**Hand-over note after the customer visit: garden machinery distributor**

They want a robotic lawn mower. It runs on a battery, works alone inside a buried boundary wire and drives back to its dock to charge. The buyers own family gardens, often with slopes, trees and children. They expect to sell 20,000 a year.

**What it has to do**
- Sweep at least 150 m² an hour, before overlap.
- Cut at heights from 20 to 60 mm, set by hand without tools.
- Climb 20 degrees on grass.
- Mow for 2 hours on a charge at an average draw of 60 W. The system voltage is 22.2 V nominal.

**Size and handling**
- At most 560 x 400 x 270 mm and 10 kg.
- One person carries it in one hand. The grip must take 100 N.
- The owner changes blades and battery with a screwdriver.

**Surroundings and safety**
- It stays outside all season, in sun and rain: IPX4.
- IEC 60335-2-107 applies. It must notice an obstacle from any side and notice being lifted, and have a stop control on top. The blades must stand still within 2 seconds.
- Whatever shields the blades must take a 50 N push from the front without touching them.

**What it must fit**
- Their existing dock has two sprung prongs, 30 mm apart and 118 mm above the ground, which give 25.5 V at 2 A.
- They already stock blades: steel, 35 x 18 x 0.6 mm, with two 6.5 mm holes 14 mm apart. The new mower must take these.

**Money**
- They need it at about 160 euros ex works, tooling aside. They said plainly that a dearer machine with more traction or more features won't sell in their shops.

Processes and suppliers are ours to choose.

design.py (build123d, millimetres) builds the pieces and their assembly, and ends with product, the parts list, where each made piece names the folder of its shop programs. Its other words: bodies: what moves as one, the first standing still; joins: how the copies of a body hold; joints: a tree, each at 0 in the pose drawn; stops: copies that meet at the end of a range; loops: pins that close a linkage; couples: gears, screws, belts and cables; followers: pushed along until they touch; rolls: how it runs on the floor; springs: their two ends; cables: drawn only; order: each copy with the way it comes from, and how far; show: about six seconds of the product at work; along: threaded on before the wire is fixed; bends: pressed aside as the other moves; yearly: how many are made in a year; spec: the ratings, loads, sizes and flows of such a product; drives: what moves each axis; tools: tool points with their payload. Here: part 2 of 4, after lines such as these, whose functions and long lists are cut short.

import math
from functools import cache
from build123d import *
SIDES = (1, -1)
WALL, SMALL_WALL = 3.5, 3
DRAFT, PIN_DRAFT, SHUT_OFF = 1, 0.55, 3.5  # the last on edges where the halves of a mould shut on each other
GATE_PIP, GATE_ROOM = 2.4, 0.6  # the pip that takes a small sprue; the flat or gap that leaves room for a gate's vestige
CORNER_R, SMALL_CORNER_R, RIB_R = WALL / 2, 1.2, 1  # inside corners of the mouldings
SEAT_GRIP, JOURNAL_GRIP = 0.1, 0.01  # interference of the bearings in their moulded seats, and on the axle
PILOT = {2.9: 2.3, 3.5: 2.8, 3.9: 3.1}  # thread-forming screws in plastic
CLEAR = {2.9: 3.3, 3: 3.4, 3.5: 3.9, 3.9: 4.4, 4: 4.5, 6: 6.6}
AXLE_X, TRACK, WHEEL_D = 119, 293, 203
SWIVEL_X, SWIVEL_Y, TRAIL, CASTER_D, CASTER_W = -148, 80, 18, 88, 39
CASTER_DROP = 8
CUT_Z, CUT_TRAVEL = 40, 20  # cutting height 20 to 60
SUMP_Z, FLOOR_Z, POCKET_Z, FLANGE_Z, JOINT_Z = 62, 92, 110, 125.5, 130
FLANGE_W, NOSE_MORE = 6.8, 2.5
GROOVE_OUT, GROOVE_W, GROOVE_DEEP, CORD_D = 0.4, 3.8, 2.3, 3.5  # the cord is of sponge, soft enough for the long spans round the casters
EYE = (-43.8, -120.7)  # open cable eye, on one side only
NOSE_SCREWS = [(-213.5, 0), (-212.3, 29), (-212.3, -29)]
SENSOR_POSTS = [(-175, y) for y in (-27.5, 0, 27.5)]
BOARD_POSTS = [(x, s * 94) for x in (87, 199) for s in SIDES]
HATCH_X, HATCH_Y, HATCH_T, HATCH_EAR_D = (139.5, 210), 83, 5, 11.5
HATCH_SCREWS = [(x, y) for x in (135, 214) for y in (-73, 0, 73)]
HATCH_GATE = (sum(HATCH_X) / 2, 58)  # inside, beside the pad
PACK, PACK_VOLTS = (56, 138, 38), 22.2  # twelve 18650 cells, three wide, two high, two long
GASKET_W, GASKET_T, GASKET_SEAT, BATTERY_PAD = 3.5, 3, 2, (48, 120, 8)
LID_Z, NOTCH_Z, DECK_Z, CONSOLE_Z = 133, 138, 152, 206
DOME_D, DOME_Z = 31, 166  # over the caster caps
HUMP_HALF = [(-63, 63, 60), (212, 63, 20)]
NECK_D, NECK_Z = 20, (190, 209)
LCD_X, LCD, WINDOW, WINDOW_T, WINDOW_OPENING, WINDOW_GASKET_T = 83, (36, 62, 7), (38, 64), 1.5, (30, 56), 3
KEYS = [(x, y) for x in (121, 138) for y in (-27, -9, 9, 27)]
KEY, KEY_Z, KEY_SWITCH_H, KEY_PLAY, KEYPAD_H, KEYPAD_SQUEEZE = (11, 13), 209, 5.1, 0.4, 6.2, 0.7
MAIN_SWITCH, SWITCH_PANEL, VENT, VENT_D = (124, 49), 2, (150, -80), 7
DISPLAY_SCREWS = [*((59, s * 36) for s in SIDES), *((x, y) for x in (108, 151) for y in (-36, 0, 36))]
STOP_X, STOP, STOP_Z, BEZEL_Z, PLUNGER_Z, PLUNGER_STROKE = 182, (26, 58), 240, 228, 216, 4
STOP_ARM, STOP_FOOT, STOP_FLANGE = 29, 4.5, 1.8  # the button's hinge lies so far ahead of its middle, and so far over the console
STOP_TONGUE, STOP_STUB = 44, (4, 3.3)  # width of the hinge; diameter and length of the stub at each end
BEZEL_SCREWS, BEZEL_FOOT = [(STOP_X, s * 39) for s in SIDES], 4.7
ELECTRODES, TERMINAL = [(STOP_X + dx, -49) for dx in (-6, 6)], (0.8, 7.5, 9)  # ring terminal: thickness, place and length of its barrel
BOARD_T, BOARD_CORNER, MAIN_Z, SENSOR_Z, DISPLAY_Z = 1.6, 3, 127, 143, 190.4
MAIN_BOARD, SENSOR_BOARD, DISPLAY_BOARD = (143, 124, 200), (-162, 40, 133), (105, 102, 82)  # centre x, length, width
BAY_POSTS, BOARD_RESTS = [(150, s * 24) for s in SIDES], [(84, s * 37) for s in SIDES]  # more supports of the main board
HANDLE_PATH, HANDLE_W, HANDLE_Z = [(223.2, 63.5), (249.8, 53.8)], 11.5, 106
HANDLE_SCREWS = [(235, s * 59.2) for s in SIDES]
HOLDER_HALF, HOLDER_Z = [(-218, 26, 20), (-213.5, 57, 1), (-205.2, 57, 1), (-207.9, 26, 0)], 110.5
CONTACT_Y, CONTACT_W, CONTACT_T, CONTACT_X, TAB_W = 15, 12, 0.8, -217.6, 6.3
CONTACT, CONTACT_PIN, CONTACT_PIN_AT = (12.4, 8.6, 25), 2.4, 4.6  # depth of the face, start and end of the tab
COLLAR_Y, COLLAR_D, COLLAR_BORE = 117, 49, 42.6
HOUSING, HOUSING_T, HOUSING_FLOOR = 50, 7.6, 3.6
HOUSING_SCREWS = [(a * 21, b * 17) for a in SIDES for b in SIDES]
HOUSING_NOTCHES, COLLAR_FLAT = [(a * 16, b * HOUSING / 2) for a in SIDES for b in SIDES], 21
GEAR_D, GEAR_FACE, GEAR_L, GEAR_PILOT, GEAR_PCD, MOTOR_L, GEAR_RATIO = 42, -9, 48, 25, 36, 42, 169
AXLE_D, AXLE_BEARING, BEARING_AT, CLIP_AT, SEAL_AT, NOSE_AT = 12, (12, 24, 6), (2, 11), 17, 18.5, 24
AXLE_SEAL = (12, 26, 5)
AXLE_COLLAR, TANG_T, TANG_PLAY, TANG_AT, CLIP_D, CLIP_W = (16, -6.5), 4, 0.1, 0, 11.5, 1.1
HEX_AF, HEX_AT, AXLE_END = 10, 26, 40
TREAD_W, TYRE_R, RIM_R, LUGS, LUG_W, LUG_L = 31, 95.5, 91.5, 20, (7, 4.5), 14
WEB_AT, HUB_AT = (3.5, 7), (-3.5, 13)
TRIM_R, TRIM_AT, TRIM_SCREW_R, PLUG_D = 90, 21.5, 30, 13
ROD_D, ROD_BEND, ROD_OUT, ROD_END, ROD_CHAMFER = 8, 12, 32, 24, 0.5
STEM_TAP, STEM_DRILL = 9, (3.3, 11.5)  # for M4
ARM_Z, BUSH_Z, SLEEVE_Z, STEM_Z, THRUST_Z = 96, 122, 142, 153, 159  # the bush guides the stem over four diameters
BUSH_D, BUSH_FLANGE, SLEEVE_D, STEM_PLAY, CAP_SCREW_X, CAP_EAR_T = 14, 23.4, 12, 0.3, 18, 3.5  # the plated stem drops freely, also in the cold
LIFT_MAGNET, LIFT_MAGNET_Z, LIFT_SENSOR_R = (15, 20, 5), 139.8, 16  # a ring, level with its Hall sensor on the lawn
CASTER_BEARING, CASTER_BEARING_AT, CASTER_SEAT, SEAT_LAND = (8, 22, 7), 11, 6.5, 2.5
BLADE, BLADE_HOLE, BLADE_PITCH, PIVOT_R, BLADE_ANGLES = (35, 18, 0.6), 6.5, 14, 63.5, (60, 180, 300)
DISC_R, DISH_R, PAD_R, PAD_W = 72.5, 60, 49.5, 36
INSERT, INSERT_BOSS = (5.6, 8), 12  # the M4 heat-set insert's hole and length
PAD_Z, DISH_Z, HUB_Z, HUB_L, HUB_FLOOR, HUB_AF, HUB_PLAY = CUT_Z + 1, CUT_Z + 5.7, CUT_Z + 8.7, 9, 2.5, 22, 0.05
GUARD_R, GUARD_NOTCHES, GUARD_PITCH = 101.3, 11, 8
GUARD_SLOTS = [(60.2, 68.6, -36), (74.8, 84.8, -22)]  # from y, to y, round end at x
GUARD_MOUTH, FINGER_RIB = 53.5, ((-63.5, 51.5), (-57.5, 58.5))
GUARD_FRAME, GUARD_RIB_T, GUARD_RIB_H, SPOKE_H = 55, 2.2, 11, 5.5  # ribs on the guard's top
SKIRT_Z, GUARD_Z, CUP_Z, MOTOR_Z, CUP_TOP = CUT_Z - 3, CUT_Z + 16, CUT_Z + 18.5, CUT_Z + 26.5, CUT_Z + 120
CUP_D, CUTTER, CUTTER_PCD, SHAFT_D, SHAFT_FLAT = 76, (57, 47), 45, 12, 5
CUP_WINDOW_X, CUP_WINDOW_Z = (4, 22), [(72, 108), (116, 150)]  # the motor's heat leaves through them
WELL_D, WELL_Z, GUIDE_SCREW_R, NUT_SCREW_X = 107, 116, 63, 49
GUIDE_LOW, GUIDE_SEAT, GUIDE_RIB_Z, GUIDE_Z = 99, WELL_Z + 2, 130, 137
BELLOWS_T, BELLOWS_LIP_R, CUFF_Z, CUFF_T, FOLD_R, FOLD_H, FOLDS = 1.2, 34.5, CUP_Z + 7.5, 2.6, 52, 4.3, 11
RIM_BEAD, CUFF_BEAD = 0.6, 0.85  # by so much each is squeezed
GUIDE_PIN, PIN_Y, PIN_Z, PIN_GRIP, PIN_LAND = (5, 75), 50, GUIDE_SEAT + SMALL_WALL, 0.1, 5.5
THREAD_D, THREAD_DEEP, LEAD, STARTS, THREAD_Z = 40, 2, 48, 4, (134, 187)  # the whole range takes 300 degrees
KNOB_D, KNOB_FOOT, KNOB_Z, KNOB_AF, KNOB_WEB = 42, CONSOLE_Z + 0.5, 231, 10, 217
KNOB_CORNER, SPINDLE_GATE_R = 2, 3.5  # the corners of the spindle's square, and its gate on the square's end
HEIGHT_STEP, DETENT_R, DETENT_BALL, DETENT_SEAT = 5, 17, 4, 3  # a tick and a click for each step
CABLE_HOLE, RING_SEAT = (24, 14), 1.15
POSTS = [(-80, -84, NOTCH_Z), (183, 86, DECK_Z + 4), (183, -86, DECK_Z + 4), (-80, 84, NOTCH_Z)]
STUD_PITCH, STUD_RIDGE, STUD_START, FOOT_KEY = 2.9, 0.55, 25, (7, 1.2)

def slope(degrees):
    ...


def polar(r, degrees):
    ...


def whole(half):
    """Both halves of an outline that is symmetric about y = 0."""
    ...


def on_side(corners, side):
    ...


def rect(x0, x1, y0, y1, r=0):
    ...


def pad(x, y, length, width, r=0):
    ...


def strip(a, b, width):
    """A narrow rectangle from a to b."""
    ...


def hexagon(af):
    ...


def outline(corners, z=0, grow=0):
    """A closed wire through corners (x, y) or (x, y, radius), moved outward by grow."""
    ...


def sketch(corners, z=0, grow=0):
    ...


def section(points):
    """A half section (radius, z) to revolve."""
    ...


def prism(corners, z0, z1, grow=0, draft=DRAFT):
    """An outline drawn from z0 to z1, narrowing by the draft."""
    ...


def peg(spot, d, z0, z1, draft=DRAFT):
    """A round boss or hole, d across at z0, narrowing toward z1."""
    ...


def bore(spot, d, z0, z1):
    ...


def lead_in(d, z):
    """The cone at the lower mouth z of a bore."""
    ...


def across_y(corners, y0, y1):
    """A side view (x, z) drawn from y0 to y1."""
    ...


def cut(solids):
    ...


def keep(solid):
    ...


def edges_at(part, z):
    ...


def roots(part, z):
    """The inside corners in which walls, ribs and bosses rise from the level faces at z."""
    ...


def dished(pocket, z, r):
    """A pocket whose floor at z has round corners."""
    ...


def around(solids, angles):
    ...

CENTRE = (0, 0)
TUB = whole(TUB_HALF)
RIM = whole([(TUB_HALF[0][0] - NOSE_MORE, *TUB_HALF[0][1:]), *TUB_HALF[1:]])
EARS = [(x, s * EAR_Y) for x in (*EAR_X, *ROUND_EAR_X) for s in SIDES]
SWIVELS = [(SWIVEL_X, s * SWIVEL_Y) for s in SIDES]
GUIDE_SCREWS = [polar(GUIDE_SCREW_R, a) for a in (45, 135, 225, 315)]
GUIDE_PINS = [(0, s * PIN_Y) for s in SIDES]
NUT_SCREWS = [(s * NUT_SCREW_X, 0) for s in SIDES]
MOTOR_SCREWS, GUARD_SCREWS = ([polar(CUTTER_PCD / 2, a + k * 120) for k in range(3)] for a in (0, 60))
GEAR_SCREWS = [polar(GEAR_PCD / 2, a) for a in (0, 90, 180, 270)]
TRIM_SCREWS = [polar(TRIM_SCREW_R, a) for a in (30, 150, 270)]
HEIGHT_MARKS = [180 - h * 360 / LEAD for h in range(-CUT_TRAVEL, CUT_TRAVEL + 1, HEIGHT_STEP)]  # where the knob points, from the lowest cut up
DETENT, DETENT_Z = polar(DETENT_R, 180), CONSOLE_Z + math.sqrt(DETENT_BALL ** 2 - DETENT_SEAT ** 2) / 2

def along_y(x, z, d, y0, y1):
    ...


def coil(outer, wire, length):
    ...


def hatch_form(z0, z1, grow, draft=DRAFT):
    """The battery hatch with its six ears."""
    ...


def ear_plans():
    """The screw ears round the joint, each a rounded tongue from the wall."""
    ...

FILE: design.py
def chassis_form(wall):
    """The upper chassis' outside, or the room that lies a wall within it."""
    with BuildPart() as hump:
        add(prism(whole(HUMP_HALF), DECK_Z - 6, CONSOLE_Z - wall, -wall, draft=1.5))
        fillet(edges_at(hump.part, CONSOLE_Z - wall), 4.2 - wall)
    with BuildPart() as domes:
        add([peg(p, DOME_D - 2 * wall, DECK_Z - 6, DOME_Z - wall, draft=1.5) for p in SWIVELS])
        fillet(edges_at(domes.part, DOME_Z - wall), 4.2 - wall)
    with BuildPart() as form:
        add(prism(TUB, JOINT_Z, DECK_Z - wall, -wall, draft=2))
        cut([dished(prism(on_side(rect(x - 19, x + 19, abs(y) - 19, 150, 16), y / abs(y)), z - wall, DECK_Z + 1, wall, draft=-3), z - wall, CORNER_R + wall) for x, y, z in POSTS if z < DECK_Z])
        fillet(edges_at(form.part, DECK_Z - wall), 6 - wall)
        add([hump.part, domes.part])
        fillet(roots(form.part, DECK_Z - wall), CORNER_R + wall)
    return form.part


def key_plans(grow=0):
    return [pad(*k, KEY[0] + 2 * grow, KEY[1] + 2 * grow, 2.5 + grow) for k in KEYS]


def make_upper_chassis():
    under = CONSOLE_Z - WALL
    with BuildPart() as chassis:
        add(chassis_form(0))
        add([prism(RIM, JOINT_Z - 3, LID_Z, FLANGE_W + 1.8), *(prism(plan, JOINT_Z - 3, LID_Z, 1.8) for plan in ear_plans())])
        fillet(roots(chassis.part, LID_Z), CORNER_R)
        cut([prism(RIM, JOINT_Z - 3, JOINT_Z, FLANGE_W + 0.3), *(prism(plan, JOINT_Z - 3, JOINT_Z, 0.3) for plan in ear_plans())])  # a drip skirt round the tub
        add([across_y([(221, LID_Z - 1), (x + 3.5, LID_Z - 1), (x + 3.5, LID_Z + 0.5), (221, LID_Z + 10)], y + s * 3.9, y + s * 5.5) for x, y in HANDLE_SCREWS for s in SIDES])  # gussets over the handle
        cut(chassis_form(WALL))
        add([peg(CENTRE, NECK_D + 5.6, CONSOLE_Z - 1, z) for z in NECK_Z])
        add(prism(keypad_plan(), under, DISPLAY_Z + BOARD_T + KEYPAD_H, 1.1) - prism(keypad_plan(), under, DISPLAY_Z + BOARD_T + KEYPAD_H, -1.8, -1))
        add(prism(pad(LCD_X, 0, *WINDOW, 3), under, under - 3.2, 2))
        fillet(roots(chassis.part, under), RIB_R)
        add([peg(p, 6.2, LID_Z, LID_Z + 8) for p in NOSE_SCREWS])
        add([peg((x, y), 17, z, DECK_Z - 1, draft=-1) for x, y, z in POSTS if z > DECK_Z])
        cut([peg((x, y), 12, DECK_Z - 4, z - WALL) for x, y, z in POSTS if z > DECK_Z])
        add([peg((x, y), 8.6, z - 1, z - 15) for x, y, z in POSTS])
        cut([Pos(x, y, z) * s for x, y, z in POSTS for s in (prism(hexagon(FOOT_KEY[0] + 0.25), 0, -FOOT_KEY[1] - GATE_ROOM), bore(CENTRE, PILOT[3.9], 0, -13))])
        add([prism(pad(STOP_X - STOP_ARM, s * (STOP_TONGUE + STOP_STUB[1]) / 2, STOP_STUB[0], 2.6), CONSOLE_Z, CONSOLE_Z + STOP_FOOT - STOP_STUB[0] / 2 - 0.2) for s in SIDES])  # under the stop button's stubs
        add([*(peg(p, 6.4, under + 1, DISPLAY_Z + BOARD_T) for p in DISPLAY_SCREWS), *(peg(p, 6.4, under + 1, CONSOLE_Z - 10.5) for p in BEZEL_SCREWS)])
        cut([peg(CENTRE, NECK_D + 0.25, NECK_Z[1], NECK_Z[0], draft=-0.5), lead_in(NECK_D + 0.25, NECK_Z[0]), bore((STOP_X, 0), 12.2, under, CONSOLE_Z), *(bore(p, 3.2, under, CONSOLE_Z) for p in ELECTRODES)])
        add([prism(cross_plan(8, 2), under + 1, PIN_Z + GUIDE_PIN[1] + 0.4).moved(Pos(*p)) for p in GUIDE_PINS])  # these keep the guide pins down
        cut([prism(pad(LCD_X, 0, *WINDOW, 3), under, under - 3.2, 0.2, draft=-1), prism(pad(*MAIN_SWITCH, 25, 16.4, 1), under, CONSOLE_Z - SWITCH_PANEL), bore(VENT, VENT_D, DECK_Z - WALL, DECK_Z)])
        cut([prism(plan, under, CONSOLE_Z, draft=-1) for plan in [pad(LCD_X, 0, *WINDOW_OPENING, 2), *key_plans(0.3), pad(*MAIN_SWITCH, 19.1, 12.9)]])
        cut([Rot(0, 0, a) * prism(rect(KNOB_D / 2 + 2, KNOB_D / 2 + 5 + k / 2, -0.5, 0.5), CONSOLE_Z, CONSOLE_Z - 0.4) for k, a in enumerate(HEIGHT_MARKS)])  # the higher the cut, the longer its tick
        cut([peg(polar(DETENT_R, a), DETENT_SEAT, CONSOLE_Z, CONSOLE_Z - 0.9) for a in HEIGHT_MARKS])
        cut([*(bore(p, CLEAR[3.9], JOINT_Z, LID_Z) for p in [*EARS, *HANDLE_SCREWS]), bore(EYE, 4.4, JOINT_Z, LID_Z), *(bore(p, PILOT[2.9], JOINT_Z, LID_Z + 6.5) for p in NOSE_SCREWS)])
        cut([*(bore(p, PILOT[2.9], DISPLAY_Z, CONSOLE_Z - 1.5) for p in DISPLAY_SCREWS), *(bore(p, PILOT[2.9], CONSOLE_Z - 8.5, CONSOLE_Z) for p in BEZEL_SCREWS)])
    return chassis.part


def make_chassis_seal():
    path = outline(TUB, 0, GROOVE_OUT)
    with BuildPart() as seal:
        with BuildSketch(Plane(path @ 0, z_dir=path % 0)):
            Circle(CORD_D / 2)
        sweep(path=path)
    return seal.part


def gasket_plan():
    return rect(HATCH_X[0] + 1.5, HATCH_X[1] - 1.5, 1.5 - HATCH_Y, HATCH_Y - 1.5, 5)


def make_battery_hatch():
    top = SUMP_Z + HATCH_T
    with BuildPart() as hatch:
        add(hatch_form(SUMP_Z, top, 0))
        cut([prism(gasket_plan(), top, top - GASKET_SEAT, 0.2), prism(gasket_plan(), top, SUMP_Z + 2.5, -GASKET_W - 0.2)])
        add(peg(HATCH_GATE, GATE_PIP, top, SUMP_Z + 2, draft=-DRAFT))
        cut([solid for p in HATCH_SCREWS for solid in (peg(p, 7.8, SUMP_Z, SUMP_Z + 2.5), bore(p, CLEAR[2.9], SUMP_Z, top))])
        cut([prism(plan, SUMP_Z, SUMP_Z + 0.25) for plan in (rect(163, 187, -66, -24), rect(151, 199, -14, 70, 3))])  # fields for labels
    return hatch.part


def make_hatch_gasket():
    with BuildPart() as gasket:
        extrude(sketch(gasket_plan()), GASKET_T)
        extrude(sketch(gasket_plan(), grow=-GASKET_W), GASKET_T, mode=Mode.SUBTRACT)
    return gasket.part


def make_battery_pad():
    with BuildPart() as foam:
        with BuildSketch():
            RectangleRounded(*BATTERY_PAD[:2], 5)
        extrude(amount=BATTERY_PAD[2])
    return foam.part


def make_battery_pack():
    cell = PACK[2] / 2
    with BuildPart() as pack:
        with BuildSketch(Plane.XZ):
            with GridLocations((PACK[0] - cell) / 2, cell, 3, 2):
                Circle(cell / 2)
            Rectangle(PACK[0] - cell, PACK[2] - 3)
            Rectangle(PACK[0] - 3, cell)
        extrude(amount=PACK[1] / 2, both=True)
    return pack.part


def handle_plan(half):
    """The band of that half width along the handle."""
    (x0, y0), (x1, y1) = HANDLE_PATH
    lean = (y0 - y1) / (x1 - x0)
    root, knee = half * math.hypot(1, lean), half * (math.hypot(1, lean) - lean)
    start = x0 + HANDLE_W / 2 - half
    y = y0 - (start - x0) * lean
    outer, inner = [(start, y + root, 0), (x1 + half, y1 + knee, 10 + half)], [(x1 - half, y1 - knee, 10 - half), (start, y - root, 0)]
    return [*outer, *on_side(outer[::-1], -1), *on_side(inner[::-1], -1), *inner]


def handle_relief():
    """A chamfer on both roots, which clears the round corner under the tub's flange."""
    x = HANDLE_PATH[0][0]
    return across_y([(x - 40, FLANGE_Z - 1), (x, FLANGE_Z - 1), (x + 2, FLANGE_Z + 1), (x - 40, FLANGE_Z + 1)], -100, 100)


def make_handle():
    with BuildPart() as channel:
        add(dished(prism(handle_plan(HANDLE_W / 2 - 2.6), FLANGE_Z, HANDLE_Z + 3.4), HANDLE_Z + 3.4, SMALL_CORNER_R))
        cut([*(peg(p, 8.4, FLANGE_Z, HANDLE_Z, draft=-1) for p in HANDLE_SCREWS), *(prism(pad(HANDLE_PATH[1][0], y, 12, 1.6), FLANGE_Z - 1, HANDLE_Z, draft=-1) for y in (-36, -12, 12, 36))])
    with BuildPart() as handle:
        add(prism(handle_plan(HANDLE_W / 2), FLANGE_Z, HANDLE_Z))
        fillet([e for e in edges_at(handle.part, HANDLE_Z) if e.center().X > HANDLE_PATH[0][0] + 2], 2)
        cut([channel.part, handle_relief()])
        cut([prism(strip((HANDLE_PATH[0][0] - 2, s * 64.2), (239, s * 57.7), 6.4), HANDLE_Z, HANDLE_Z + 1) for s in SIDES])
        cut([peg(p, PILOT[3.9] + 0.15, FLANGE_Z, HANDLE_Z + 3.4, PIN_DRAFT) for p in HANDLE_SCREWS])
    return handle.part


def contact_seats(back):
    """The recesses for the contacts' faces. They widen toward the top."""
    def plan(y, z):
        wider, deeper = ((z - HOLDER_Z - 1.5) * slope(a) for a in (SHUT_OFF, 0.5))
        return outline(rect(-220 - wider, back + deeper, y - CONTACT_W / 2 - 0.2 - wider, y + CONTACT_W / 2 + 0.2 + wider), z)
    return [Solid.make_loft([plan(s * CONTACT_Y, z) for z in (HOLDER_Z + 1.5, FLANGE_Z + 1)], ruled=True) for s in SIDES]


def make_contact_holder():
    slant = Plane.YZ * prism([(-35, HOLDER_Z), (35, HOLDER_Z), (58, FLANGE_Z - 2), (58, FLANGE_Z), (-58, FLANGE_Z), (-58, FLANGE_Z - 2)], -220, -200, draft=0)
    with BuildPart() as holder:
        add(prism([*HOLDER_HALF, (-208.8, 0, 0), *on_side(HOLDER_HALF[::-1], -1)], FLANGE_Z, HOLDER_Z, draft=0.6))
        keep(slant)
        cut(contact_seats(CONTACT_X + CONTACT_T))
        for s in SIDES:
            cut(prism(pad(-212, s * CONTACT_Y, 12, CONTACT_W + 0.4), FLANGE_Z, FLANGE_Z - CONTACT_T, draft=0))
            cut(prism(rect(-214.4, -210.3, s * 14.5 - 10, s * 14.5 + 10, 1), HOLDER_Z, FLANGE_Z - 3.2))
            cut(prism(on_side([(-214.8, 33), (-212.2, 52.5), (-207.8, 52.5), (-209.2, 33)], s), FLANGE_Z, HOLDER_Z) & (Pos(0, 0, 2.6) * slant))
        cut([across_y([(CONTACT_X, FLANGE_Z - 2.4), (CONTACT_X + 2.4, FLANGE_Z), (CONTACT_X, FLANGE_Z)], s * CONTACT_Y - 6.2, s * CONTACT_Y + 6.2) for s in SIDES])
        add([bore((CONTACT_X + CONTACT_PIN_AT, s * CONTACT_Y), CONTACT_PIN, FLANGE_Z - 1, FLANGE_Z) for s in SIDES])
        cut([solid for p in NOSE_SCREWS for solid in (peg(p, 6.1, HOLDER_Z, HOLDER_Z + 2.6), peg(p, CLEAR[2.9] - 0.1, FLANGE_Z, HOLDER_Z, -PIN_DRAFT))])
    return holder.part


def make_charge_contact():
    """The top leg lies on z = 0 and runs to +x, where it ends in a 6.3 x 0.8 quick-connect tab; the face hangs at x = 0."""
    t, (high, shoulder, end) = CONTACT_T, CONTACT
    with BuildPart() as contact:
        add(across_y([(0, -high), (t, -high), (t, 0, t), (end, 0), (end, t), (0, t, 2 * t)], -CONTACT_W / 2, CONTACT_W / 2))
        cut([prism(on_side(rect(shoulder, end + 2, TAB_W / 2, CONTACT_W, 0.5), s), -1, 2, draft=0) for s in SIDES])
        cut(bore((CONTACT_PIN_AT, 0), CONTACT_PIN + 0.2, -1, 2))
    return contact.part


def make_window():
    with BuildPart() as window:
        with BuildSketch():
            RectangleRounded(*WINDOW, 3)
        extrude(amount=WINDOW_T)
    return window.part


def make_window_gasket():
    with BuildPart() as gasket:
        with BuildSketch():
            RectangleRounded(*WINDOW, 3)
            RectangleRounded(*WINDOW_OPENING, 2, mode=Mode.SUBTRACT)
        extrude(amount=WINDOW_GASKET_T)
    return gasket.part


def keypad_plan():
    return rect(KEYS[0][0] - 9, KEYS[-1][0] + 9, KEYS[0][1] - 10.5, KEYS[-1][1] + 10.5, 6)


def make_keypad():
    """A silicone mat whose rim the display board presses against a rib of the console; z = 0 is the board's top. The rim is drawn unsqueezed."""
    low, top = KEY_SWITCH_H + KEY_PLAY, KEY_Z - DISPLAY_Z - BOARD_T
    with BuildPart() as mat:
        extrude(sketch(keypad_plan(), KEYPAD_H), -KEYPAD_H - KEYPAD_SQUEEZE)
        extrude(sketch(keypad_plan(), low, -2), -KEYPAD_H - KEYPAD_SQUEEZE, mode=Mode.SUBTRACT)
        add([prism(plan, KEYPAD_H, top, draft=2) for plan in key_plans()])
        cut([prism(plan, low, top - 3, draft=2) for plan in key_plans(-1.4)])
        add([peg(k, 4.6, top - 3, low, draft=2) for k in KEYS])
    return mat.part


STOP_SWING = round(math.degrees(math.asin(STOP_FOOT / (STOP_ARM + STOP[0] / 2 + STOP_FLANGE))), 1)  # until its rear edge meets the console


def make_stop_button():
    """z = 0 is the console. It swings on a wide tongue, so a push at either end moves the plunger as far as one in the middle."""
    top, plan, seat, (d, long) = STOP_Z - CONSOLE_Z, pad(0, 0, *STOP, 6), PLUNGER_Z - CONSOLE_Z, STOP_STUB
    with BuildPart() as button:
        add(prism(plan, STOP_FOOT, top))
        fillet(edges_at(button.part, top), 3)
        add([prism(plan, STOP_FOOT, STOP_FOOT + 2, STOP_FLANGE), prism(rect(-STOP_ARM - d / 2 - 0.1, 1 - STOP[0] / 2, -STOP_TONGUE / 2, STOP_TONGUE / 2), STOP_FOOT, STOP_FOOT + SMALL_WALL)])
        add([along_y(-STOP_ARM, STOP_FOOT, d, s * (STOP_TONGUE / 2 - 3), s * (STOP_TONGUE / 2 + long)) for s in SIDES])
        fillet([*roots(button.part, STOP_FOOT + 2), *roots(button.part, STOP_FOOT + SMALL_WALL)], 0.5)
        cut(dished(prism(plan, STOP_FOOT, top - 2.5, -2), top - 2.5, RIB_R))
        add(prism(cross_plan(9, 1.3), seat, top - 2, draft=-PIN_DRAFT))  # bears on the switch's plunger
    return button.part


def bezel_plans():
    """Round the button, with room for its top to swing back; and round its tongue."""
    return rect(-STOP[0] / 2, STOP[0] / 2 + 2, -STOP[1] / 2, STOP[1] / 2, 6), rect(-STOP_ARM - STOP_STUB[0] / 2, 2 - STOP[0] / 2, -STOP_TONGUE / 2, STOP_TONGUE / 2, 0.2)


def stub_saddles(grow):
    """The slots, open toward the console, in which the button's stubs turn."""
    r, end = STOP_STUB[0] / 2 + grow, STOP_TONGUE / 2 + STOP_STUB[1] + 1
    return [along_y(-STOP_ARM, STOP_FOOT, 2 * r, -end, end), across_y([(-STOP_ARM - r - 0.1, 0), (r + 0.1 - STOP_ARM, 0), (r - STOP_ARM, STOP_FOOT), (-STOP_ARM - r, STOP_FOOT)], -end, end)]


def bezel_hood():
    """Over the tongue. Its walls lean, for the saddles pass through them."""
    return prism(bezel_plans()[1], 0, STOP_FOOT + SMALL_WALL + 2.5, 3.5, SHUT_OFF)


def make_stop_bezel():
    (plan, tongue), ledge, hood = bezel_plans(), STOP_FOOT + 2, STOP_FOOT + SMALL_WALL + 0.5
    with BuildPart() as bezel:
        add([prism(plan, 0, ledge + 2, BEZEL_FOOT), prism(plan, ledge + 2, BEZEL_Z - CONSOLE_Z, 2.5)])
        fillet(roots(bezel.part, ledge + 2), RIB_R)
        add([bezel_hood(), prism(pad(0, 0, 9, 2 * BEZEL_SCREWS[0][1] + 9, 4), 0, 2.5)])
        cut([dished(prism(plan, 0, ledge, BEZEL_FOOT - 2), ledge, 0.8), prism(plan, ledge, BEZEL_Z - CONSOLE_Z, 0.5), dished(prism(tongue, 0, hood, 0.45), hood, 0.5), *stub_saddles(0.15)])
        cut([bore((0, y), CLEAR[2.9], 0, 2.5) for _, y in BEZEL_SCREWS])
    return bezel.part


STOP_SPRING = (20.6, 1.6, STOP_Z - CONSOLE_Z - 2.5)


def make_stop_spring():
    return coil(*STOP_SPRING)


def board(size, holes):
    """A bare board about its middle."""
    x, length, width = size
    with BuildPart() as pcb:
        with BuildSketch():
            RectangleRounded(length, width, BOARD_CORNER)
            with Locations([(hx - x, hy) for hx, hy in holes]):
                Circle(1.6, mode=Mode.SUBTRACT)
        extrude(amount=BOARD_T)
    return pcb.part


def make_main_board():
    return board(MAIN_BOARD, [*BOARD_POSTS, *BAY_POSTS])


def make_sensor_board():
    return board(SENSOR_BOARD, SENSOR_POSTS)


def make_display_board():
    return board(DISPLAY_BOARD, DISPLAY_SCREWS)


# ---------------------------------------------------------------- wheel drives

def housing_notches(grow=0):
    return [prism(pad(*p, 2, 4), 0, 3 + grow, grow, SHUT_OFF) for p in HOUSING_NOTCHES]


def make_axle_housing():
    """z runs outward along the axle from the face of the tub's collar."""
    plate, seat, (inner, outer), wide = pad(0, 0, HOUSING, HOUSING, 4), (AXLE_BEARING[1] - SEAT_GRIP) / 2, BEARING_AT, AXLE_BEARING[2]
    with BuildPart() as housing:
        add(prism(plate, 0, HOUSING_T))
        cut(prism(plate, HOUSING_T, HOUSING_FLOOR, -2.4))
        add([peg(p, 7.4, 3, HOUSING_T) for p in HOUSING_SCREWS])
        add([peg(CENTRE, AXLE_BEARING[1] + 6, 3, NOSE_AT, draft=0.6), peg(CENTRE, COLLAR_BORE - 0.1, 0, GEAR_FACE)])
        with BuildPart(mode=Mode.SUBTRACT):
            add(peg(CENTRE, COLLAR_BORE - 4.6, GEAR_FACE, 0.6))
            cut([peg(CENTRE, GEAR_PILOT + 4.4, GEAR_FACE, 0.6, draft=-1), *(peg(p, 7, GEAR_FACE, 0.6, draft=-1) for p in GEAR_SCREWS)])
        revolve(section([(0, GEAR_FACE), (GEAR_PILOT / 2 + 0.15, GEAR_FACE), (GEAR_PILOT / 2, inner - 0.5), (seat, inner), (seat, inner + wide), (10.6, inner + wide), (10.5, (inner + wide + outer) / 2), (10.6, outer),
                         (seat, outer), (seat, outer + wide), (seat + 0.5, outer + wide + 0.5), (seat + 0.7, SEAL_AT), (AXLE_SEAL[1] / 2 - 0.12, SEAL_AT), (AXLE_SEAL[1] / 2 - 0.04, NOSE_AT - 0.8),
                         (AXLE_SEAL[1] / 2 + 0.4, NOSE_AT), (0, NOSE_AT)]), mode=Mode.SUBTRACT)
        cut(housing_notches())
        revolve(section(rect(21.75, 23.75, 0, 1.15)), mode=Mode.SUBTRACT)  # groove for O-ring 44 x 1.5
        cut([*(peg(p, CLEAR[3] + 0.1, GEAR_FACE, 4, PIN_DRAFT) for p in GEAR_SCREWS), *(peg(p, CLEAR[3.5], 0, HOUSING_T, -PIN_DRAFT) for p in HOUSING_SCREWS)])
    return housing.part


AXLE_TAP, AXLE_DRILL, TANG_DEEP = 14, 17, 6.5


def make_axle():
    r, (collar, start) = (AXLE_D + JOURNAL_GRIP) / 2, AXLE_COLLAR
    with BuildPart() as axle:
        revolve(section([(0, start), (collar / 2 - 0.5, start), (collar / 2, start + 0.5), (collar / 2, BEARING_AT[0]), (r, BEARING_AT[0]), (r, CLIP_AT), (CLIP_D / 2, CLIP_AT), (CLIP_D / 2, CLIP_AT + CLIP_W), (r, CLIP_AT + CLIP_W),
                         (r, AXLE_END - 1), (r - 1, AXLE_END), (0, AXLE_END)]))  # groove for a DIN 471 circlip
        with BuildSketch(Plane.XY.offset(HEX_AT)):
            Circle(r + 1)
            RegularPolygon(HEX_AF / 2, 6, major_radius=False, mode=Mode.SUBTRACT)
        extrude(amount=AXLE_END - HEX_AT, mode=Mode.SUBTRACT)
        cut(prism(pad(0, 0, collar + 2, TANG_T + TANG_PLAY), start, start + TANG_DEEP, draft=0))
        cut([bore(CENTRE, 6, AXLE_END, AXLE_END - AXLE_TAP), bore(CENTRE, 5, AXLE_END, AXLE_END - AXLE_DRILL)])
    return axle.part


def make_wheel():
    (web0, web1), (hub0, hub1), half = WEB_AT, HUB_AT, TREAD_W / 2
    with BuildPart() as wheel:
        revolve(section([(0, web0), (RIM_R - 3.2, web0), (RIM_R - 2.8, -half - 2.5), (RIM_R - 0.4, -half - 2.5), (RIM_R, 0), (RIM_R - 0.3, half), (RIM_R - 3, half), (RIM_R - 3.2, web1), (0, web1)]))
        add([peg(CENTRE, 17.4, web0, z) for z in (hub0, hub1)])
        add(around(prism(rect(8, RIM_R - 2, -1, 1), web0, hub0 + 1), range(0, 360, 60)))
        revolve(section([(49, web0), (49.2, hub0 + 0.5), (50.8, hub0 + 0.5), (51, web0)]))
        fillet(roots(wheel.part, web0), RIB_R)
        fillet(roots(wheel.part, web1), CORNER_R)
        cut([prism(hexagon(HEX_AF + 0.1), hub0, AXLE_END + COLLAR_Y - TRACK / 2, draft=0), bore(CENTRE, CLEAR[6], 0, hub1), *(bore(p, CLEAR[2.9], web0, web1) for p in TRIM_SCREWS)])
    return wheel.part


def make_tyre():
    half, tip, (root, crest) = TREAD_W / 2, WHEEL_D / 2, LUG_W
    lug = [(TYRE_R - 2, -root / 2 - 0.4), (tip, -crest / 2, 0.8), (tip, crest / 2, 0.8), (TYRE_R - 2, root / 2 + 0.4)]
    with BuildPart() as tyre:
        revolve(section([(RIM_R - 0.4 * half / (half + 2.5), -half), (TYRE_R - 0.3, -half, 1.5), (TYRE_R, 0), (TYRE_R - 0.3, half, 1.5), (RIM_R - 0.3, half), (RIM_R, 0)]))
        add([solid for k, s in enumerate(SIDES) for solid in around(prism(lug, 0, -s * LUG_L), [(n + k / 2) * 360 / LUGS for n in range(LUGS)])])
    return tyre.part


def trim_form(wall):
    half = TREAD_W / 2
    return section([(0, half), (TRIM_R + 1 - wall, half), (TRIM_R + 1 - wall - 2.6 * slope(DRAFT), half + 2.6 - wall * 0.9, 0 if wall else 1), (80, half + 3 - wall, 20), (45, TRIM_AT - wall, 150), (0, TRIM_AT - wall)])


def trim_windows(grow=0):
    return around(prism([(26, -4, 3), (70, -24, 6), (76, 0, 60), (70, 24, 6), (26, 4, 3)], TREAD_W / 2, TRIM_AT + 1, grow, draft=-3), range(0, 360, 60))


def make_wheel_trim():
    with BuildPart() as trim:
        revolve(trim_form(0))
        revolve(trim_form(2), mode=Mode.SUBTRACT)
        add([peg(p, 6.2, WEB_AT[1], TRIM_AT - 1, draft=-1) for p in TRIM_SCREWS])
        cut([*trim_windows(), bore(CENTRE, PLUG_D, TREAD_W / 2, TRIM_AT), *(bore(p, PILOT[2.9], WEB_AT[1], TRIM_AT - 2) for p in TRIM_SCREWS)])
    return trim.part

# ---------------------------------------------------------------- casters

def stem_path(side):
    """From the top of the stem, under which the origin lies on the lawn, to the end of the axle."""
    return [(0, 0, STEM_Z), (0, 0, ARM_Z), (0, -side * ROD_OUT, ARM_Z), (TRAIL, -side * ROD_OUT, CASTER_D / 2), (TRAIL, side * ROD_END, CASTER_D / 2)]


def caster_stem(side):
    with BuildPart() as stem:
        with BuildLine():
            FilletPolyline(*stem_path(side), radius=ROD_BEND)
        with BuildSketch(Plane.XY.offset(STEM_Z)):
            Circle(ROD_D / 2)
        sweep()
        chamfer([e for f in stem.faces().filter_by(GeomType.PLANE) for e in f.edges()], ROD_CHAMFER)
        cut([bore(CENTRE, 4, STEM_Z, STEM_Z - STEM_TAP), bore(CENTRE, STEM_DRILL[0], STEM_Z, STEM_Z - STEM_DRILL[1])])
    return stem.part


def make_right_caster_stem():
    return caster_stem(1)


def make_left_caster_stem():
    with BuildPart() as stem:
        add(caster_stem(1))
        mirror(about=Plane.XZ, mode=Mode.REPLACE)
    return stem.part


def make_caster_half():
    """z runs outward from the weld between the halves."""
    r, half, seat, at = CASTER_D / 2, CASTER_W / 2, (CASTER_BEARING[1] - SEAT_GRIP) / 2, CASTER_BEARING_AT
    with BuildPart() as shell:
        revolve(section([(r, 0), (r - 0.3, 8, 45), (r - 3.4, half - 0.8, 2.5), (seat + 0.9, half), (seat + 0.7, at + CASTER_SEAT + 0.7), (seat + (CASTER_SEAT - SEAT_LAND) * slope(PIN_DRAFT), at + CASTER_SEAT),
                         (seat, at + SEAT_LAND), (seat, at), (9.1, at), (9, at - 1), (9.1, at - 2.5), (seat - 0.2, at - 2.5), (seat, 0), (seat + 2.3, 0),
                         (seat + 2.8, half - 2.8, 0.8), (r - 5.9, half - 3.5, 1), (r - 3.1, 7.6, 40), (r - 2.8, 0)]))
        add(around(prism(rect(seat + 1.5, r - 4.5, -0.9, 0.9), half - 2.6, 3), range(45, 360, 90)))
        add(around(peg((30, 0), 6.6, half - 2.6, 0), range(0, 360, 90)))
        add(around(peg((30, 0), 2.9, 0, -3), (0, 180)))
        cut(around(peg((30, 0), 3.1, 0, half - 4, PIN_DRAFT), (90, 270)))
    return shell.part


def make_caster_bush():
    """z = 0 is the top of its flange, by which the cap holds it in its tapered seat. The stem runs in its reamed bore, whose sharp lower edge scrapes it clean."""
    r, hole, low, top = BUSH_D / 2 + 0.03, (ROD_D + STEM_PLAY) / 2, POCKET_Z - 1 - BUSH_Z, SLEEVE_Z - BUSH_Z
    lean = slope(PIN_DRAFT)
    with BuildPart() as bush:
        revolve(section([(hole + 0.3, top), (SLEEVE_D / 2 - top * lean, top), (SLEEVE_D / 2, 0, RIB_R), (BUSH_FLANGE / 2, 0), (BUSH_FLANGE / 2, -2), (r, -2, RIB_R), (r + (low + 3) * lean, low + 1),
                         (hole + 0.6, low), (hole, low), (hole, top - 0.5)]))
        cut(prism(rect(BUSH_FLANGE / 2 - GATE_ROOM, BUSH_FLANGE, -6, 6), 0, -2, draft=0))  # flat for the gate
    return bush.part


LIFT_SPRING = (13, 0.5, 7)


def make_magnet_carrier():
    """z = 0 is the end of the stem. Its skirt hangs round the bush and carries the magnet; its roof lands on the bush when the caster drops."""
    roof, top, seat = SLEEVE_Z + CASTER_DROP - STEM_Z, THRUST_Z - STEM_Z, LIFT_MAGNET_Z - STEM_Z
    step, inner, outer = top - LIFT_SPRING[2], LIFT_MAGNET[0] / 2 - 0.05, LIFT_MAGNET[1] / 2
    with BuildPart() as carrier:
        revolve(section([(4.1, roof), (SLEEVE_D / 2 + 0.15, roof), (SLEEVE_D / 2 + 0.3, seat - 1.5), (outer, seat - 1.5), (outer, seat), (inner, seat), (inner - 0.12, step), (5.8, step), (5.7, top),
                         (4.25, top), (4.2, 2), (CLEAR[4] / 2, 2), (CLEAR[4] / 2, 0), (4.05, 0)]))
    return carrier.part


def make_lift_spring():
    return coil(*LIFT_SPRING)


def make_caster_cap():
    """z = 0 is the top of the bush's flange. The skirt closes on an O-ring round the tub's boss."""
    high, step, wide, narrow = THRUST_Z - BUSH_Z, LIFT_MAGNET_Z + LIFT_MAGNET[2] + 0.7 - BUSH_Z, LIFT_MAGNET[1] + 1.6, LIFT_MAGNET[0] + 1
    with BuildPart() as cap:
        add([peg(CENTRE, wide + 4, 0, step + 2, draft=0.6), peg(CENTRE, narrow + 4, step, high + 2.5, draft=0.6)])
        fillet(edges_at(cap.part, high + 2.5), 1.5)
        add([prism(pad(0, 0, 2 * CAP_SCREW_X + 8, 9, 4), 0, CAP_EAR_T), *(peg(CENTRE, BUSH_FLANGE + 4.2, 0, z) for z in (2, -8))])
        cut([peg(CENTRE, wide, 0, step, draft=0.6), peg(CENTRE, narrow, step, high, draft=0.6), peg(CENTRE, BUSH_FLANGE + 0.35, 0, -8, -PIN_DRAFT), lead_in(BUSH_FLANGE + 0.35, -8)])
        cut([bore((s * CAP_SCREW_X, 0), CLEAR[2.9], 0, CAP_EAR_T) for s in SIDES])
    return cap.part


# ---------------------------------------------------------------- cutter

def cup_windows(grow=0):
    return [Plane.XZ * prism(rect(*(a * x for x in CUP_WINDOW_X), *span, 3), s * 24, s * CUP_D / 2, grow, -DRAFT) for span in CUP_WINDOW_Z for a in SIDES for s in SIDES]


def cup_room():
    return peg(CENTRE, CUP_D - 5.2, CUP_TOP, CUP_Z + SMALL_WALL, draft=PIN_DRAFT)


def make_motor_cup():
    """Its foot takes the cuff of the bellows; above that it lies within the sealed chassis, and is open to its air."""
    r, floor, lip = CUP_D / 2, CUP_Z + SMALL_WALL, CUP_Z + BELLOWS_T
    with BuildPart() as cup:
        revolve(section([(0, CUP_Z), (BELLOWS_LIP_R - 0.3, CUP_Z), (BELLOWS_LIP_R - 0.2, lip), (r - 0.1, lip, 0.6), (r, CUFF_Z), (r, CUP_TOP - SMALL_WALL), (r + 3, CUP_TOP - SMALL_WALL), (r + 3, CUP_TOP), (0, CUP_TOP)]))
        add([prism(pad(0, 0, 2 * NUT_SCREW_X + 7, 9, 3.4), CUP_TOP, CUP_TOP - SMALL_WALL, draft=0), *(bore(p, 6.4, CUP_TOP, CUP_TOP - 10.5) for p in NUT_SCREWS)])
        cut([cup_room(), *cup_windows()])
        add([peg(CENTRE, 27, floor, MOTOR_Z), *(peg(p, 11, floor, MOTOR_Z) for p in [*MOTOR_SCREWS, *GUARD_SCREWS])])
        cut([bore(p, 8.1, MOTOR_Z, MOTOR_Z - RING_SEAT) for p in [*MOTOR_SCREWS, *GUARD_SCREWS]])  # seats for O-rings 5 x 1.5
        cut([bore(CENTRE, 22, MOTOR_Z, MOTOR_Z - 6), bore(CENTRE, 15, CUP_Z, floor), *(bore(p, CLEAR[4], CUP_Z, MOTOR_Z) for p in [*MOTOR_SCREWS, *GUARD_SCREWS])])  # seat for a 12 x 22 x 5 shaft seal
        cut([bore(p, PILOT[2.9], CUP_TOP, CUP_TOP - 8.5) for p in NUT_SCREWS])
    return cup.part


def bellows_form(grow):
    """The half section of the room within the bellows, or of its outside."""
    r = CUP_D / 2
    folds = [(FOLD_R, CUFF_Z + k * FOLD_H, 0.8) if k % 2 else (r, CUFF_Z + k * FOLD_H, 0.8 + BELLOWS_T) for k in range(FOLDS + 1)]
    return Plane.XZ * sketch([(BELLOWS_LIP_R - 2, CUP_Z + BELLOWS_T), (r - 0.1, CUP_Z + BELLOWS_T), *folds, (FOLD_R, WELL_Z), (BELLOWS_LIP_R - 2, WELL_Z)], 0, grow)


def make_cutter_bellows():
    """The guide ring clamps its rim on the well. Its cuff is stretched over the cup, and the guard's collar clamps it there. Both beads are drawn unsqueezed."""
    r, well, rim, crest = CUP_D / 2, WELL_D / 2, WELL_Z + BELLOWS_T, GUIDE_SEAT + RIM_BEAD
    with BuildPart() as bellows:
        revolve(bellows_form(BELLOWS_T))
        revolve(section([(r, CUP_Z), (r + CUFF_T - 1, CUP_Z), (r + CUFF_T, CUP_Z + 1.5), (r + CUFF_T, CUP_Z + 5), (r + 0.5, CUP_Z + 6.5)]))
        revolve(section([(FOLD_R, WELL_Z), (well + 3.5, WELL_Z), (well + 3.5, rim), (well + 2.2, rim), (well + 1.85, crest), (well + 1.35, crest), (well + 1, rim), (FOLD_R, rim)]))
        revolve(bellows_form(0), mode=Mode.SUBTRACT)
        revolve(section([(r + 0.3, CUP_Z + 0.5), (r - CUFF_BEAD, CUP_Z + 0.5), (r - CUFF_BEAD, CUP_Z + 4), (r + 0.3, CUFF_Z)]))
        cut([bore(CENTRE, 2 * BELLOWS_LIP_R, CUP_Z, WELL_Z), bore(CENTRE, 2 * FOLD_R, WELL_Z, GUIDE_SEAT)])
    return bellows.part


NUT_Z, NUT_SPAN, LUG_SPAN, THREAD_LAND = CUP_TOP + SMALL_WALL, (THREAD_Z[0] + CUT_TRAVEL + 2, THREAD_Z[1] - CUT_TRAVEL), 36, 3
LUG_Z, LUG_ANGLES = sum(NUT_SPAN) / 2, range(0, 360, 360 // STARTS)


def thread_section(angle, z, r0, r1, play):
    """The thread's groove between two radii, about height z; the flanks lie at 30 degrees."""
    half = lambda r: THREAD_LAND / 2 + (r - THREAD_D / 2 + THREAD_DEEP) * slope(30) - play
    return Rot(0, 0, angle) * section([(r0, z - half(r0)), (r1, z - half(r1)), (r1, z + half(r1)), (r0, z + half(r0))])


def make_height_nut():
    """An open lid for the cup; four thread lugs run in the spindle, two eyes on the guide pins."""
    r = THREAD_D / 2
    with BuildPart() as nut:
        add([peg(CENTRE, CUP_D + 6, CUP_TOP, NUT_Z), prism(pad(0, 0, 2 * NUT_SCREW_X + 7, 9, 3.4), CUP_TOP, NUT_Z), prism(pad(0, 0, 10.4, 2 * PIN_Y + 10.4, 5), CUP_TOP, NUT_Z)])
        add([*(peg(CENTRE, THREAD_D + 5.6, CUP_TOP, z) for z in NUT_SPAN), *(peg(p, 10, NUT_Z, CUP_TOP + 10) for p in GUIDE_PINS)])
        revolve(section([(CUP_D / 2 - 4.8, CUP_TOP), (CUP_D / 2 - 4.7, CUP_TOP - 3), (CUP_D / 2 - 3.1, CUP_TOP - 3), (CUP_D / 2 - 2.75, CUP_TOP)]))
        cut([*(peg(CENTRE, THREAD_D + 0.55, CUP_TOP - 2, z, -PIN_DRAFT) for z in NUT_SPAN), *around(prism(pad(28, 0, 7.5, 19, 3), CUP_TOP, NUT_Z, draft=-DRAFT), range(90, 331, 60))])
        cut([bore(CABLE_HOLE, 7, CUP_TOP, NUT_Z), *(peg(p, GUIDE_PIN[0] + 0.2, CUP_TOP, CUP_TOP + 10, -PIN_DRAFT) for p in GUIDE_PINS), *(bore(p, CLEAR[2.9], CUP_TOP, NUT_Z) for p in NUT_SCREWS)])
        for start in LUG_ANGLES:
            loft([thread_section(start + a, LUG_Z + a * LEAD / 360, r - THREAD_DEEP + 0.3, r + 0.8, 0.2) for a in range(-LUG_SPAN // 2, LUG_SPAN // 2 + 1, 6)])
    return nut.part


def knob_square():
    return pad(*CENTRE, KNOB_AF, KNOB_AF, KNOB_CORNER)


def make_height_spindle():
    """A right-handed four-start thread under a collar, with a sealed neck and a square for the knob, so that the pointer can be set true on any start."""
    r, (low, high), neck, top = THREAD_D / 2, THREAD_Z, NECK_D / 2, NECK_Z[1] + 0.2
    with BuildPart() as spindle:
        revolve(section([(0, low), (r - 1, low), (r, low + 1), (r, high), (0, high)]))
        pitch = LEAD / STARTS
        first = LUG_Z - pitch * math.ceil((LUG_Z - low + LEAD + 4) / pitch) + pitch
        turn = Solid.sweep(thread_section(0, 0, r - THREAD_DEEP, r + 0.3, 0), Wire([Edge.make_helix(LEAD, LEAD, r)]), is_frenet=True)
        for k in range(math.ceil((high + 2 - first) / pitch)):
            cut(Pos(0, 0, first + k * pitch) * Rot(0, 0, 90) * turn)
        revolve(section([(0, high), (r + 3, high), (r + 3, NECK_Z[0] - 0.5), (neck, NECK_Z[0] - 0.5), (neck, top - 6), (8.5, top - 6), (8.5, top - 3.3), (neck, top - 3.3), (neck, top), (0, top)]))  # groove for O-ring 17 x 2
        add(prism(knob_square(), top, KNOB_WEB, draft=0))
        revolve(section([(0, low), (r - 4.3, low), (r - 4.8, high - 0.2), (6.9, high - 0.2), (6.4, top - 2.7), (3.6, top - 2.7), (3.4, top - 5.5), (0, top - 5.5)]), mode=Mode.SUBTRACT)
        cut(peg(CENTRE, PILOT[3.9] + 0.1, KNOB_WEB, KNOB_WEB - 11.2, PIN_DRAFT))
    return spindle.part


def make_height_knob():
    """The detent's ball and spring lie in a pocket under the pointer."""
    r, foot, roof = KNOB_D / 2, NECK_Z[1], KNOB_Z - 2.5
    with BuildPart() as knob:
        revolve(section([(r, KNOB_FOOT), (r - 0.5, KNOB_Z, 2), (4.4, KNOB_Z), (4.2, KNOB_WEB + 2.5), (CLEAR[3.9] / 2, KNOB_WEB + 2.5), (CLEAR[3.9] / 2, foot + 0.2), (7.7, foot + 0.2), (8, roof, RIB_R),
                         (10.5, roof, RIB_R), (10.8, foot), (12.35, foot), (12.7, roof, RIB_R), (r - 3.4, roof, RIB_R), (r - 2.9, KNOB_FOOT)]))
        add([peg(DETENT, DETENT_BALL + 3.3, roof, KNOB_FOOT, PIN_DRAFT), prism(rect(-DETENT_R, -11.5, -2.4, 2.4), roof, foot + 0.5, draft=PIN_DRAFT)])
        cut([prism(knob_square(), KNOB_WEB, foot, 0.1, draft=-PIN_DRAFT), peg(DETENT, DETENT_BALL + 0.4, KNOB_FOOT, roof, PIN_DRAFT)])
        cut(prism(cross_plan(KNOB_AF + 0.2, 3), KNOB_WEB, KNOB_WEB + GATE_ROOM))  # room for the vestige of the spindle's gate, whichever way the knob sits
        cut(around(peg((r + 2, 0), 6, KNOB_FOOT, KNOB_Z, draft=-1.5), range(15, 360, 30)))
        cut(prism(rect(-r + 3, -8, -0.6, 0.6), KNOB_Z, KNOB_Z - 0.5))  # the pointer
    return knob.part


DETENT_SPRING, DETENT_TOP = (3.8, 0.5, 19.75), KNOB_Z - 2.5


def make_detent_spring():
    return coil(*DETENT_SPRING)


def make_guide_ring():
    """A sleeve for the cup, on a flange that clamps the bellows and carries the guide pins."""
    r, well, seat = CUP_D / 2, WELL_D / 2, GUIDE_PIN[0] - PIN_GRIP
    with BuildPart() as ring:
        add([peg(CENTRE, WELL_D + 7, GUIDE_SEAT, PIN_Z), *around(prism(pad(0, 0, 2 * GUIDE_SCREW_R + 8, 9, 4), GUIDE_SEAT, PIN_Z), (45, 135))])
        add([*(peg(CENTRE, CUP_D + 6.4, GUIDE_SEAT, z, 0.6) for z in (GUIDE_LOW, GUIDE_Z)), *(peg(p, GUIDE_PIN[0] + 5.2, PIN_Z, GUIDE_Z) for p in GUIDE_PINS)])
        revolve(section([(well + 0.9, GUIDE_SEAT), (well + 1.1, GUIDE_RIB_Z), (well + 3.5 - (GUIDE_RIB_Z - GUIDE_SEAT) * slope(DRAFT), GUIDE_RIB_Z), (well + 3.5, GUIDE_SEAT)]))
        add([*around(prism(rect(r + 2, well + 1.5, -1, 1), PIN_Z, GUIDE_RIB_Z), (45, 135, 225, 315)), *around(prism(rect(r + 2, PIN_Y, -1, 1), PIN_Z, GUIDE_Z - 1), (90, 270))])
        fillet([e for e in roots(ring.part, PIN_Z) if math.hypot(e.start_point().X, e.start_point().Y) < well + 2], RIB_R)
        fillet(roots(ring.part, GUIDE_SEAT), SMALL_CORNER_R)
        revolve(section([(0, GUIDE_Z), (r + 1.3, GUIDE_Z), (r + 0.63, GUIDE_Z - 1), (r + 0.28, GUIDE_LOW), (0, GUIDE_LOW)]), mode=Mode.SUBTRACT)
        cut([s for p in GUIDE_PINS for s in (bore(p, seat, PIN_Z, PIN_Z + PIN_LAND), peg(p, seat, PIN_Z + PIN_LAND, GUIDE_Z, -PIN_DRAFT))])
        cut([bore(p, CLEAR[2.9], GUIDE_SEAT, PIN_Z) for p in GUIDE_SCREWS])
    return ring.part


def guard_ribs(fingers):
    """A tall rib along each finger, tied into a frame round the bellows; low spokes from the collar."""
    inner, outer = (sum(span) / 2 for span in fingers)
    tips, tie = [-math.sqrt((GUARD_R - 3) ** 2 - y * y) for y in (inner, outer)], GUARD_SLOTS[0][2] + 3
    half = [((tips[0], inner), (GUARD_FRAME, inner)), ((tips[1], outer), (GUARD_FRAME + 4, outer)), ((tie, inner), (tie, outer))]
    tall = [*(on_side(ends, s) for ends in half for s in SIDES), ((-GUARD_FRAME, -inner), (-GUARD_FRAME, inner)), ((GUARD_FRAME, -outer), (GUARD_FRAME, outer))]
    reach = {**dict.fromkeys(range(-90, 91, 30), 92), **dict.fromkeys((120, 240), inner * 2 / math.sqrt(3)), **dict.fromkeys((150, 210), GUARD_FRAME * 2 / math.sqrt(3)), 180: GUARD_FRAME}
    return [*(prism(strip(*ends, GUARD_RIB_T), CUP_Z, CUP_Z + GUARD_RIB_H) for ends in tall),
            *(Rot(0, 0, a) * prism(rect(CUP_D / 2 + CUFF_T + 1.3, end, -1, 1), CUP_Z, CUP_Z + SPOKE_H) for a, end in reach.items())]


def make_guard():
    fingers, collar = [(GUARD_MOUTH, GUARD_SLOTS[0][0]), (GUARD_SLOTS[0][1], GUARD_SLOTS[1][0])], CUP_D / 2 + CUFF_T - 0.05
    with BuildPart() as teeth:  # the skirt is deeper at the tips of the four fingers
        revolve(section([(91.5, GUARD_Z), (92, SKIRT_Z), (100, SKIRT_Z), (100, GUARD_Z)]))
        keep(prism(rect(-110, -50, -GUARD_SLOTS[1][0] - 1, GUARD_SLOTS[1][0] + 1), SKIRT_Z, GUARD_Z, draft=0))
    with BuildPart() as guard:
        revolve(section([(17, CUP_Z), (GUARD_R, CUP_Z), (GUARD_R - 0.4, SKIRT_Z), (GUARD_R - 2.8, SKIRT_Z), (GUARD_R - 3.2, GUARD_Z, 1.5), (17, GUARD_Z)]))
        add(teeth.part)
        revolve(section([(collar, CUP_Z), (collar + 0.1, CUP_Z + SPOKE_H - 1), (collar + 0.8, CUP_Z + SPOKE_H), (collar + 2.2, CUP_Z + SPOKE_H), (collar + 2.3, CUP_Z)]))
        add(guard_ribs(fingers))
        fillet(roots(guard.part, CUP_Z), RIB_R)
        cut([*around(bore((47.5, 0), 5, GUARD_Z, CUP_Z), range(15, 360, 30)), *(bore((x, s * 64), 5, GUARD_Z, CUP_Z) for x in (-16, 16) for s in SIDES)])  # drains over the disc
        add([prism(on_side(plan, s), GUARD_Z, GUARD_Z - 3.5) for s in SIDES for plan in (
            rect(-53, -36, fingers[1][0] + 0.3, fingers[1][1] - 0.3), strip(*FINGER_RIB, 1.4), rect(-49, GUARD_SLOTS[1][2] - 3, GUARD_SLOTS[1][1] - 0.2, GUARD_SLOTS[1][1] + 1.4))])
        cut([prism(on_side(rect(-120, x, y0, y1, (y1 - y0) / 2 - 0.1), s), CUP_Z, SKIRT_Z, -0.35, draft=-1) for y0, y1, x in GUARD_SLOTS for s in SIDES])
        cut(prism(whole([(-120, GUARD_MOUTH, 0), (-66, GUARD_MOUTH, 12), (-55, 36, 12), (-68, 0, 50)]), CUP_Z, SKIRT_Z, -0.35, draft=-1))
        pockets = [[(-math.sqrt(r * r - y * y), y) for r, y in ((93.6, y0 + 1.8), (99.3, y0 + 1.8), (99.3, y1 - 1.8), (93.6, y1 - 1.8))] for y0, y1 in fingers]
        cut([prism(on_side(plan, s), SKIRT_Z, GUARD_Z - 3, draft=0.6) for plan in pockets for s in SIDES])
        cut([prism(on_side(plan, s), GUARD_Z - 3.5, GUARD_Z - 0.5) for plan in ([(-51.5, 70.1), (-43.5, 70.1), (-47.5, 73.3)], [(-45, 73.3), (-41.2, 70.1), (-37.4, 73.3)]) for s in SIDES])
        notch = Plane.YZ * prism([(-4.8, SKIRT_Z - 0.5), (4.8, SKIRT_Z - 0.5), (1.5, SKIRT_Z + 10), (-1.5, SKIRT_Z + 10)], 95, 105, draft=0)
        cut(around(notch, [(k - (GUARD_NOTCHES - 1) / 2) * GUARD_PITCH for k in range(GUARD_NOTCHES)]))
        cut([*(bore(p, CLEAR[4], GUARD_Z, CUP_Z) for p in GUARD_SCREWS), *(prism(rect(14, CUTTER_PCD / 2 + 4.6, -4.6, 4.6, 4.4), GUARD_Z, CUP_Z, draft=0).rotate(Axis.Z, a) for a in (0, 120, 240))])
    return guard.part


def make_disc():
    top = PAD_Z + SMALL_WALL
    with BuildPart() as disc:
        revolve(section([(0, DISH_Z), (16, DISH_Z, 20), (DISH_R, PAD_Z), (DISC_R - 0.1, PAD_Z), (DISC_R, top), (DISC_R - 0.2, top + 5), (DISC_R - 2.4, top + 5), (DISC_R - 2.6, top, 1), (DISH_R, top), (16, HUB_Z, 20), (0, HUB_Z)]))
        add(around(prism(rect(PAD_R, DISH_R + 5, -PAD_W / 2, PAD_W / 2, 4), PAD_Z, top - 1, draft=-30), BLADE_ANGLES))  # a level pad over each blade
        add(around(prism(rect(PAD_R - 2.5, PAD_R + 1, -0.7, 0.7), top - 1, PAD_Z + 0.2), BLADE_ANGLES))
        add([prism(hexagon(HUB_AF + 5.2), HUB_Z - 1, HUB_Z + 5.5), *around([peg((PIVOT_R, 0), INSERT_BOSS, top - 1, PAD_Z + 11), prism(rect(PIVOT_R, DISC_R - 1.5, -1.5, 1.5), top - 1, top + 5)], BLADE_ANGLES)])
        add(around(across_y([(13, DISH_Z + 1), (DISH_R, PAD_Z + 1), (DISC_R - 1.5, PAD_Z + 1), (DISC_R - 1.5, top + 3), (DISH_R, top + 3), (13, HUB_Z + 3)], -0.9, 0.9), range(30, 360, 60)))
        cut([prism(hexagon(HUB_AF + 0.15), HUB_Z, HUB_Z + 6, draft=-0.5), bore(CENTRE, CLEAR[6], PAD_Z, HUB_Z), *around(bore((PIVOT_R, 0), INSERT[0], PAD_Z, PAD_Z + INSERT[1] + 1), BLADE_ANGLES)])
    return disc.part


def shaft_plan(grow):
    """The cutter shaft's section, with its flat."""
    with BuildSketch() as plan:
        Circle(SHAFT_D / 2 + grow)
        with Locations((SHAFT_FLAT + grow + 2, 0)):
            Rectangle(4, SHAFT_D, mode=Mode.SUBTRACT)
    return plan.sketch


def hub_plan():
    return [(x, y, 1) for x, y, _ in hexagon(HUB_AF)]


def make_disc_hub():
    """The bolt clamps the disc and the hub's floor against the end of the shaft."""
    with BuildPart() as hub:
        extrude(sketch(hub_plan()), HUB_L)
        extrude(Pos(0, 0, HUB_FLOOR) * shaft_plan(HUB_PLAY), HUB_L, mode=Mode.SUBTRACT)
        Hole(CLEAR[6] / 2)
    return hub.part


BEVEL = 20  # degrees, on both long edges


def make_blade():
    """The pivot hole is the origin; it is the common 35 x 18 two-hole mower blade."""
    length, width, t = BLADE
    with BuildPart() as blade:
        with BuildSketch(Plane.YZ.offset((BLADE_PITCH - length) / 2)):
            Polygon((-width / 2, 0), (width / 2, 0), (width / 2 - t / slope(BEVEL), t), (t / slope(BEVEL) - width / 2, t), align=None)
        extrude(amount=length)
        with Locations((0, 0), (BLADE_PITCH, 0)):
            Hole(BLADE_HOLE / 2)
    return blade.part


SHOULDER, BLADE_HEAD, BLADE_THREAD, RECESS = (6.2, 1.1), (8.6, 2.4), 7, (4.6, 1.1, 1.6)  # diameter and length; the cross: across, arm, depth


def cross_plan(across, arm):
    a, b = across / 2, arm / 2
    return [(c * x - s * y, s * x + c * y) for c, s in ((1, 0), (0, 1), (-1, 0), (0, -1)) for x, y in ((a, -b), (a, b), (b, b))]


def blade_screw_profile(shank):
    (sd, sl), (hd, hl) = SHOULDER, BLADE_HEAD
    return [(0, -BLADE_THREAD), (shank / 2 - 0.4, -BLADE_THREAD), (shank / 2, 0.4 - BLADE_THREAD), (shank / 2, 0), (sd / 2, 0), (sd / 2, sl), (hd / 2, sl), (hd / 2, sl + hl - 1.2), (hd / 2 - 0.5, sl + hl - 0.5), (hd / 2 - 1.7, sl + hl), (0, sl + hl)]


def make_blade_screw():
    """M4, with a shoulder that leaves the blade 0.5 of play; z = 0 is the shoulder's seat."""
    top = SHOULDER[1] + BLADE_HEAD[1]
    with BuildPart() as screw:
        revolve(section(blade_screw_profile(4)))
        extrude(sketch(cross_plan(*RECESS[:2]), top), -RECESS[2], mode=Mode.SUBTRACT)
    return screw.part


# ---------------------------------------------------------------- bought parts

def turned(points):
    with BuildPart() as part:
        revolve(section(points))
    return part.part


def ring(inner, outer, z0, z1):
    return turned(rect(inner / 2, outer / 2, z0, z1))


def pan_screw(d, length, head, high, tip, point):
    with BuildPart() as screw:
        revolve(section([(0, -length), (tip / 2, -length), (d / 2, point - length), (d / 2, 0), (head / 2, 0), (head / 2, 0.55 * high), (0.33 * head, high), (0, high)]))
        extrude(sketch(cross_plan(0.55 * head, 0.14 * head), high), -0.6 * high, mode=Mode.SUBTRACT)
    return screw.part


@cache
def tapping(d, length):
    return pan_screw(d, length, 1.9 * d, 0.83 * d, 0.2 * d, 0.8 * d)


def machine_screw(d, length):
    """ISO 7045."""
    return pan_screw(d, length, *{3: (5.6, 2.4), 4: (8, 3.1)}[d], 0.77 * d, 0.12 * d)


def socket_screw(d, length, head, high, key, crown):
    with BuildPart() as screw:
        revolve(section([(0, -length), (0.4 * d, -length), (d / 2, 0.1 * d - length), (d / 2, 0), (head / 2, 0), (head / 2, crown[1]), (crown[0] / 2, high), (0, high)]))
        extrude(sketch(hexagon(key), high), -0.55 * high, mode=Mode.SUBTRACT)
    return screw.part


def hex_bolt(d, length, af, high):
    with BuildPart() as bolt:
        revolve(section([(0, -length), (0.4 * d, -length), (d / 2, 0.1 * d - length), (d / 2, 0), (0, 0)]))
        extrude(sketch(hexagon(af)), high)
    return bolt.part


def hex_nut(d, af, high):
    with BuildPart() as nut:
        extrude(sketch(hexagon(af)), high)
        Hole(d / 2)
    return nut.part
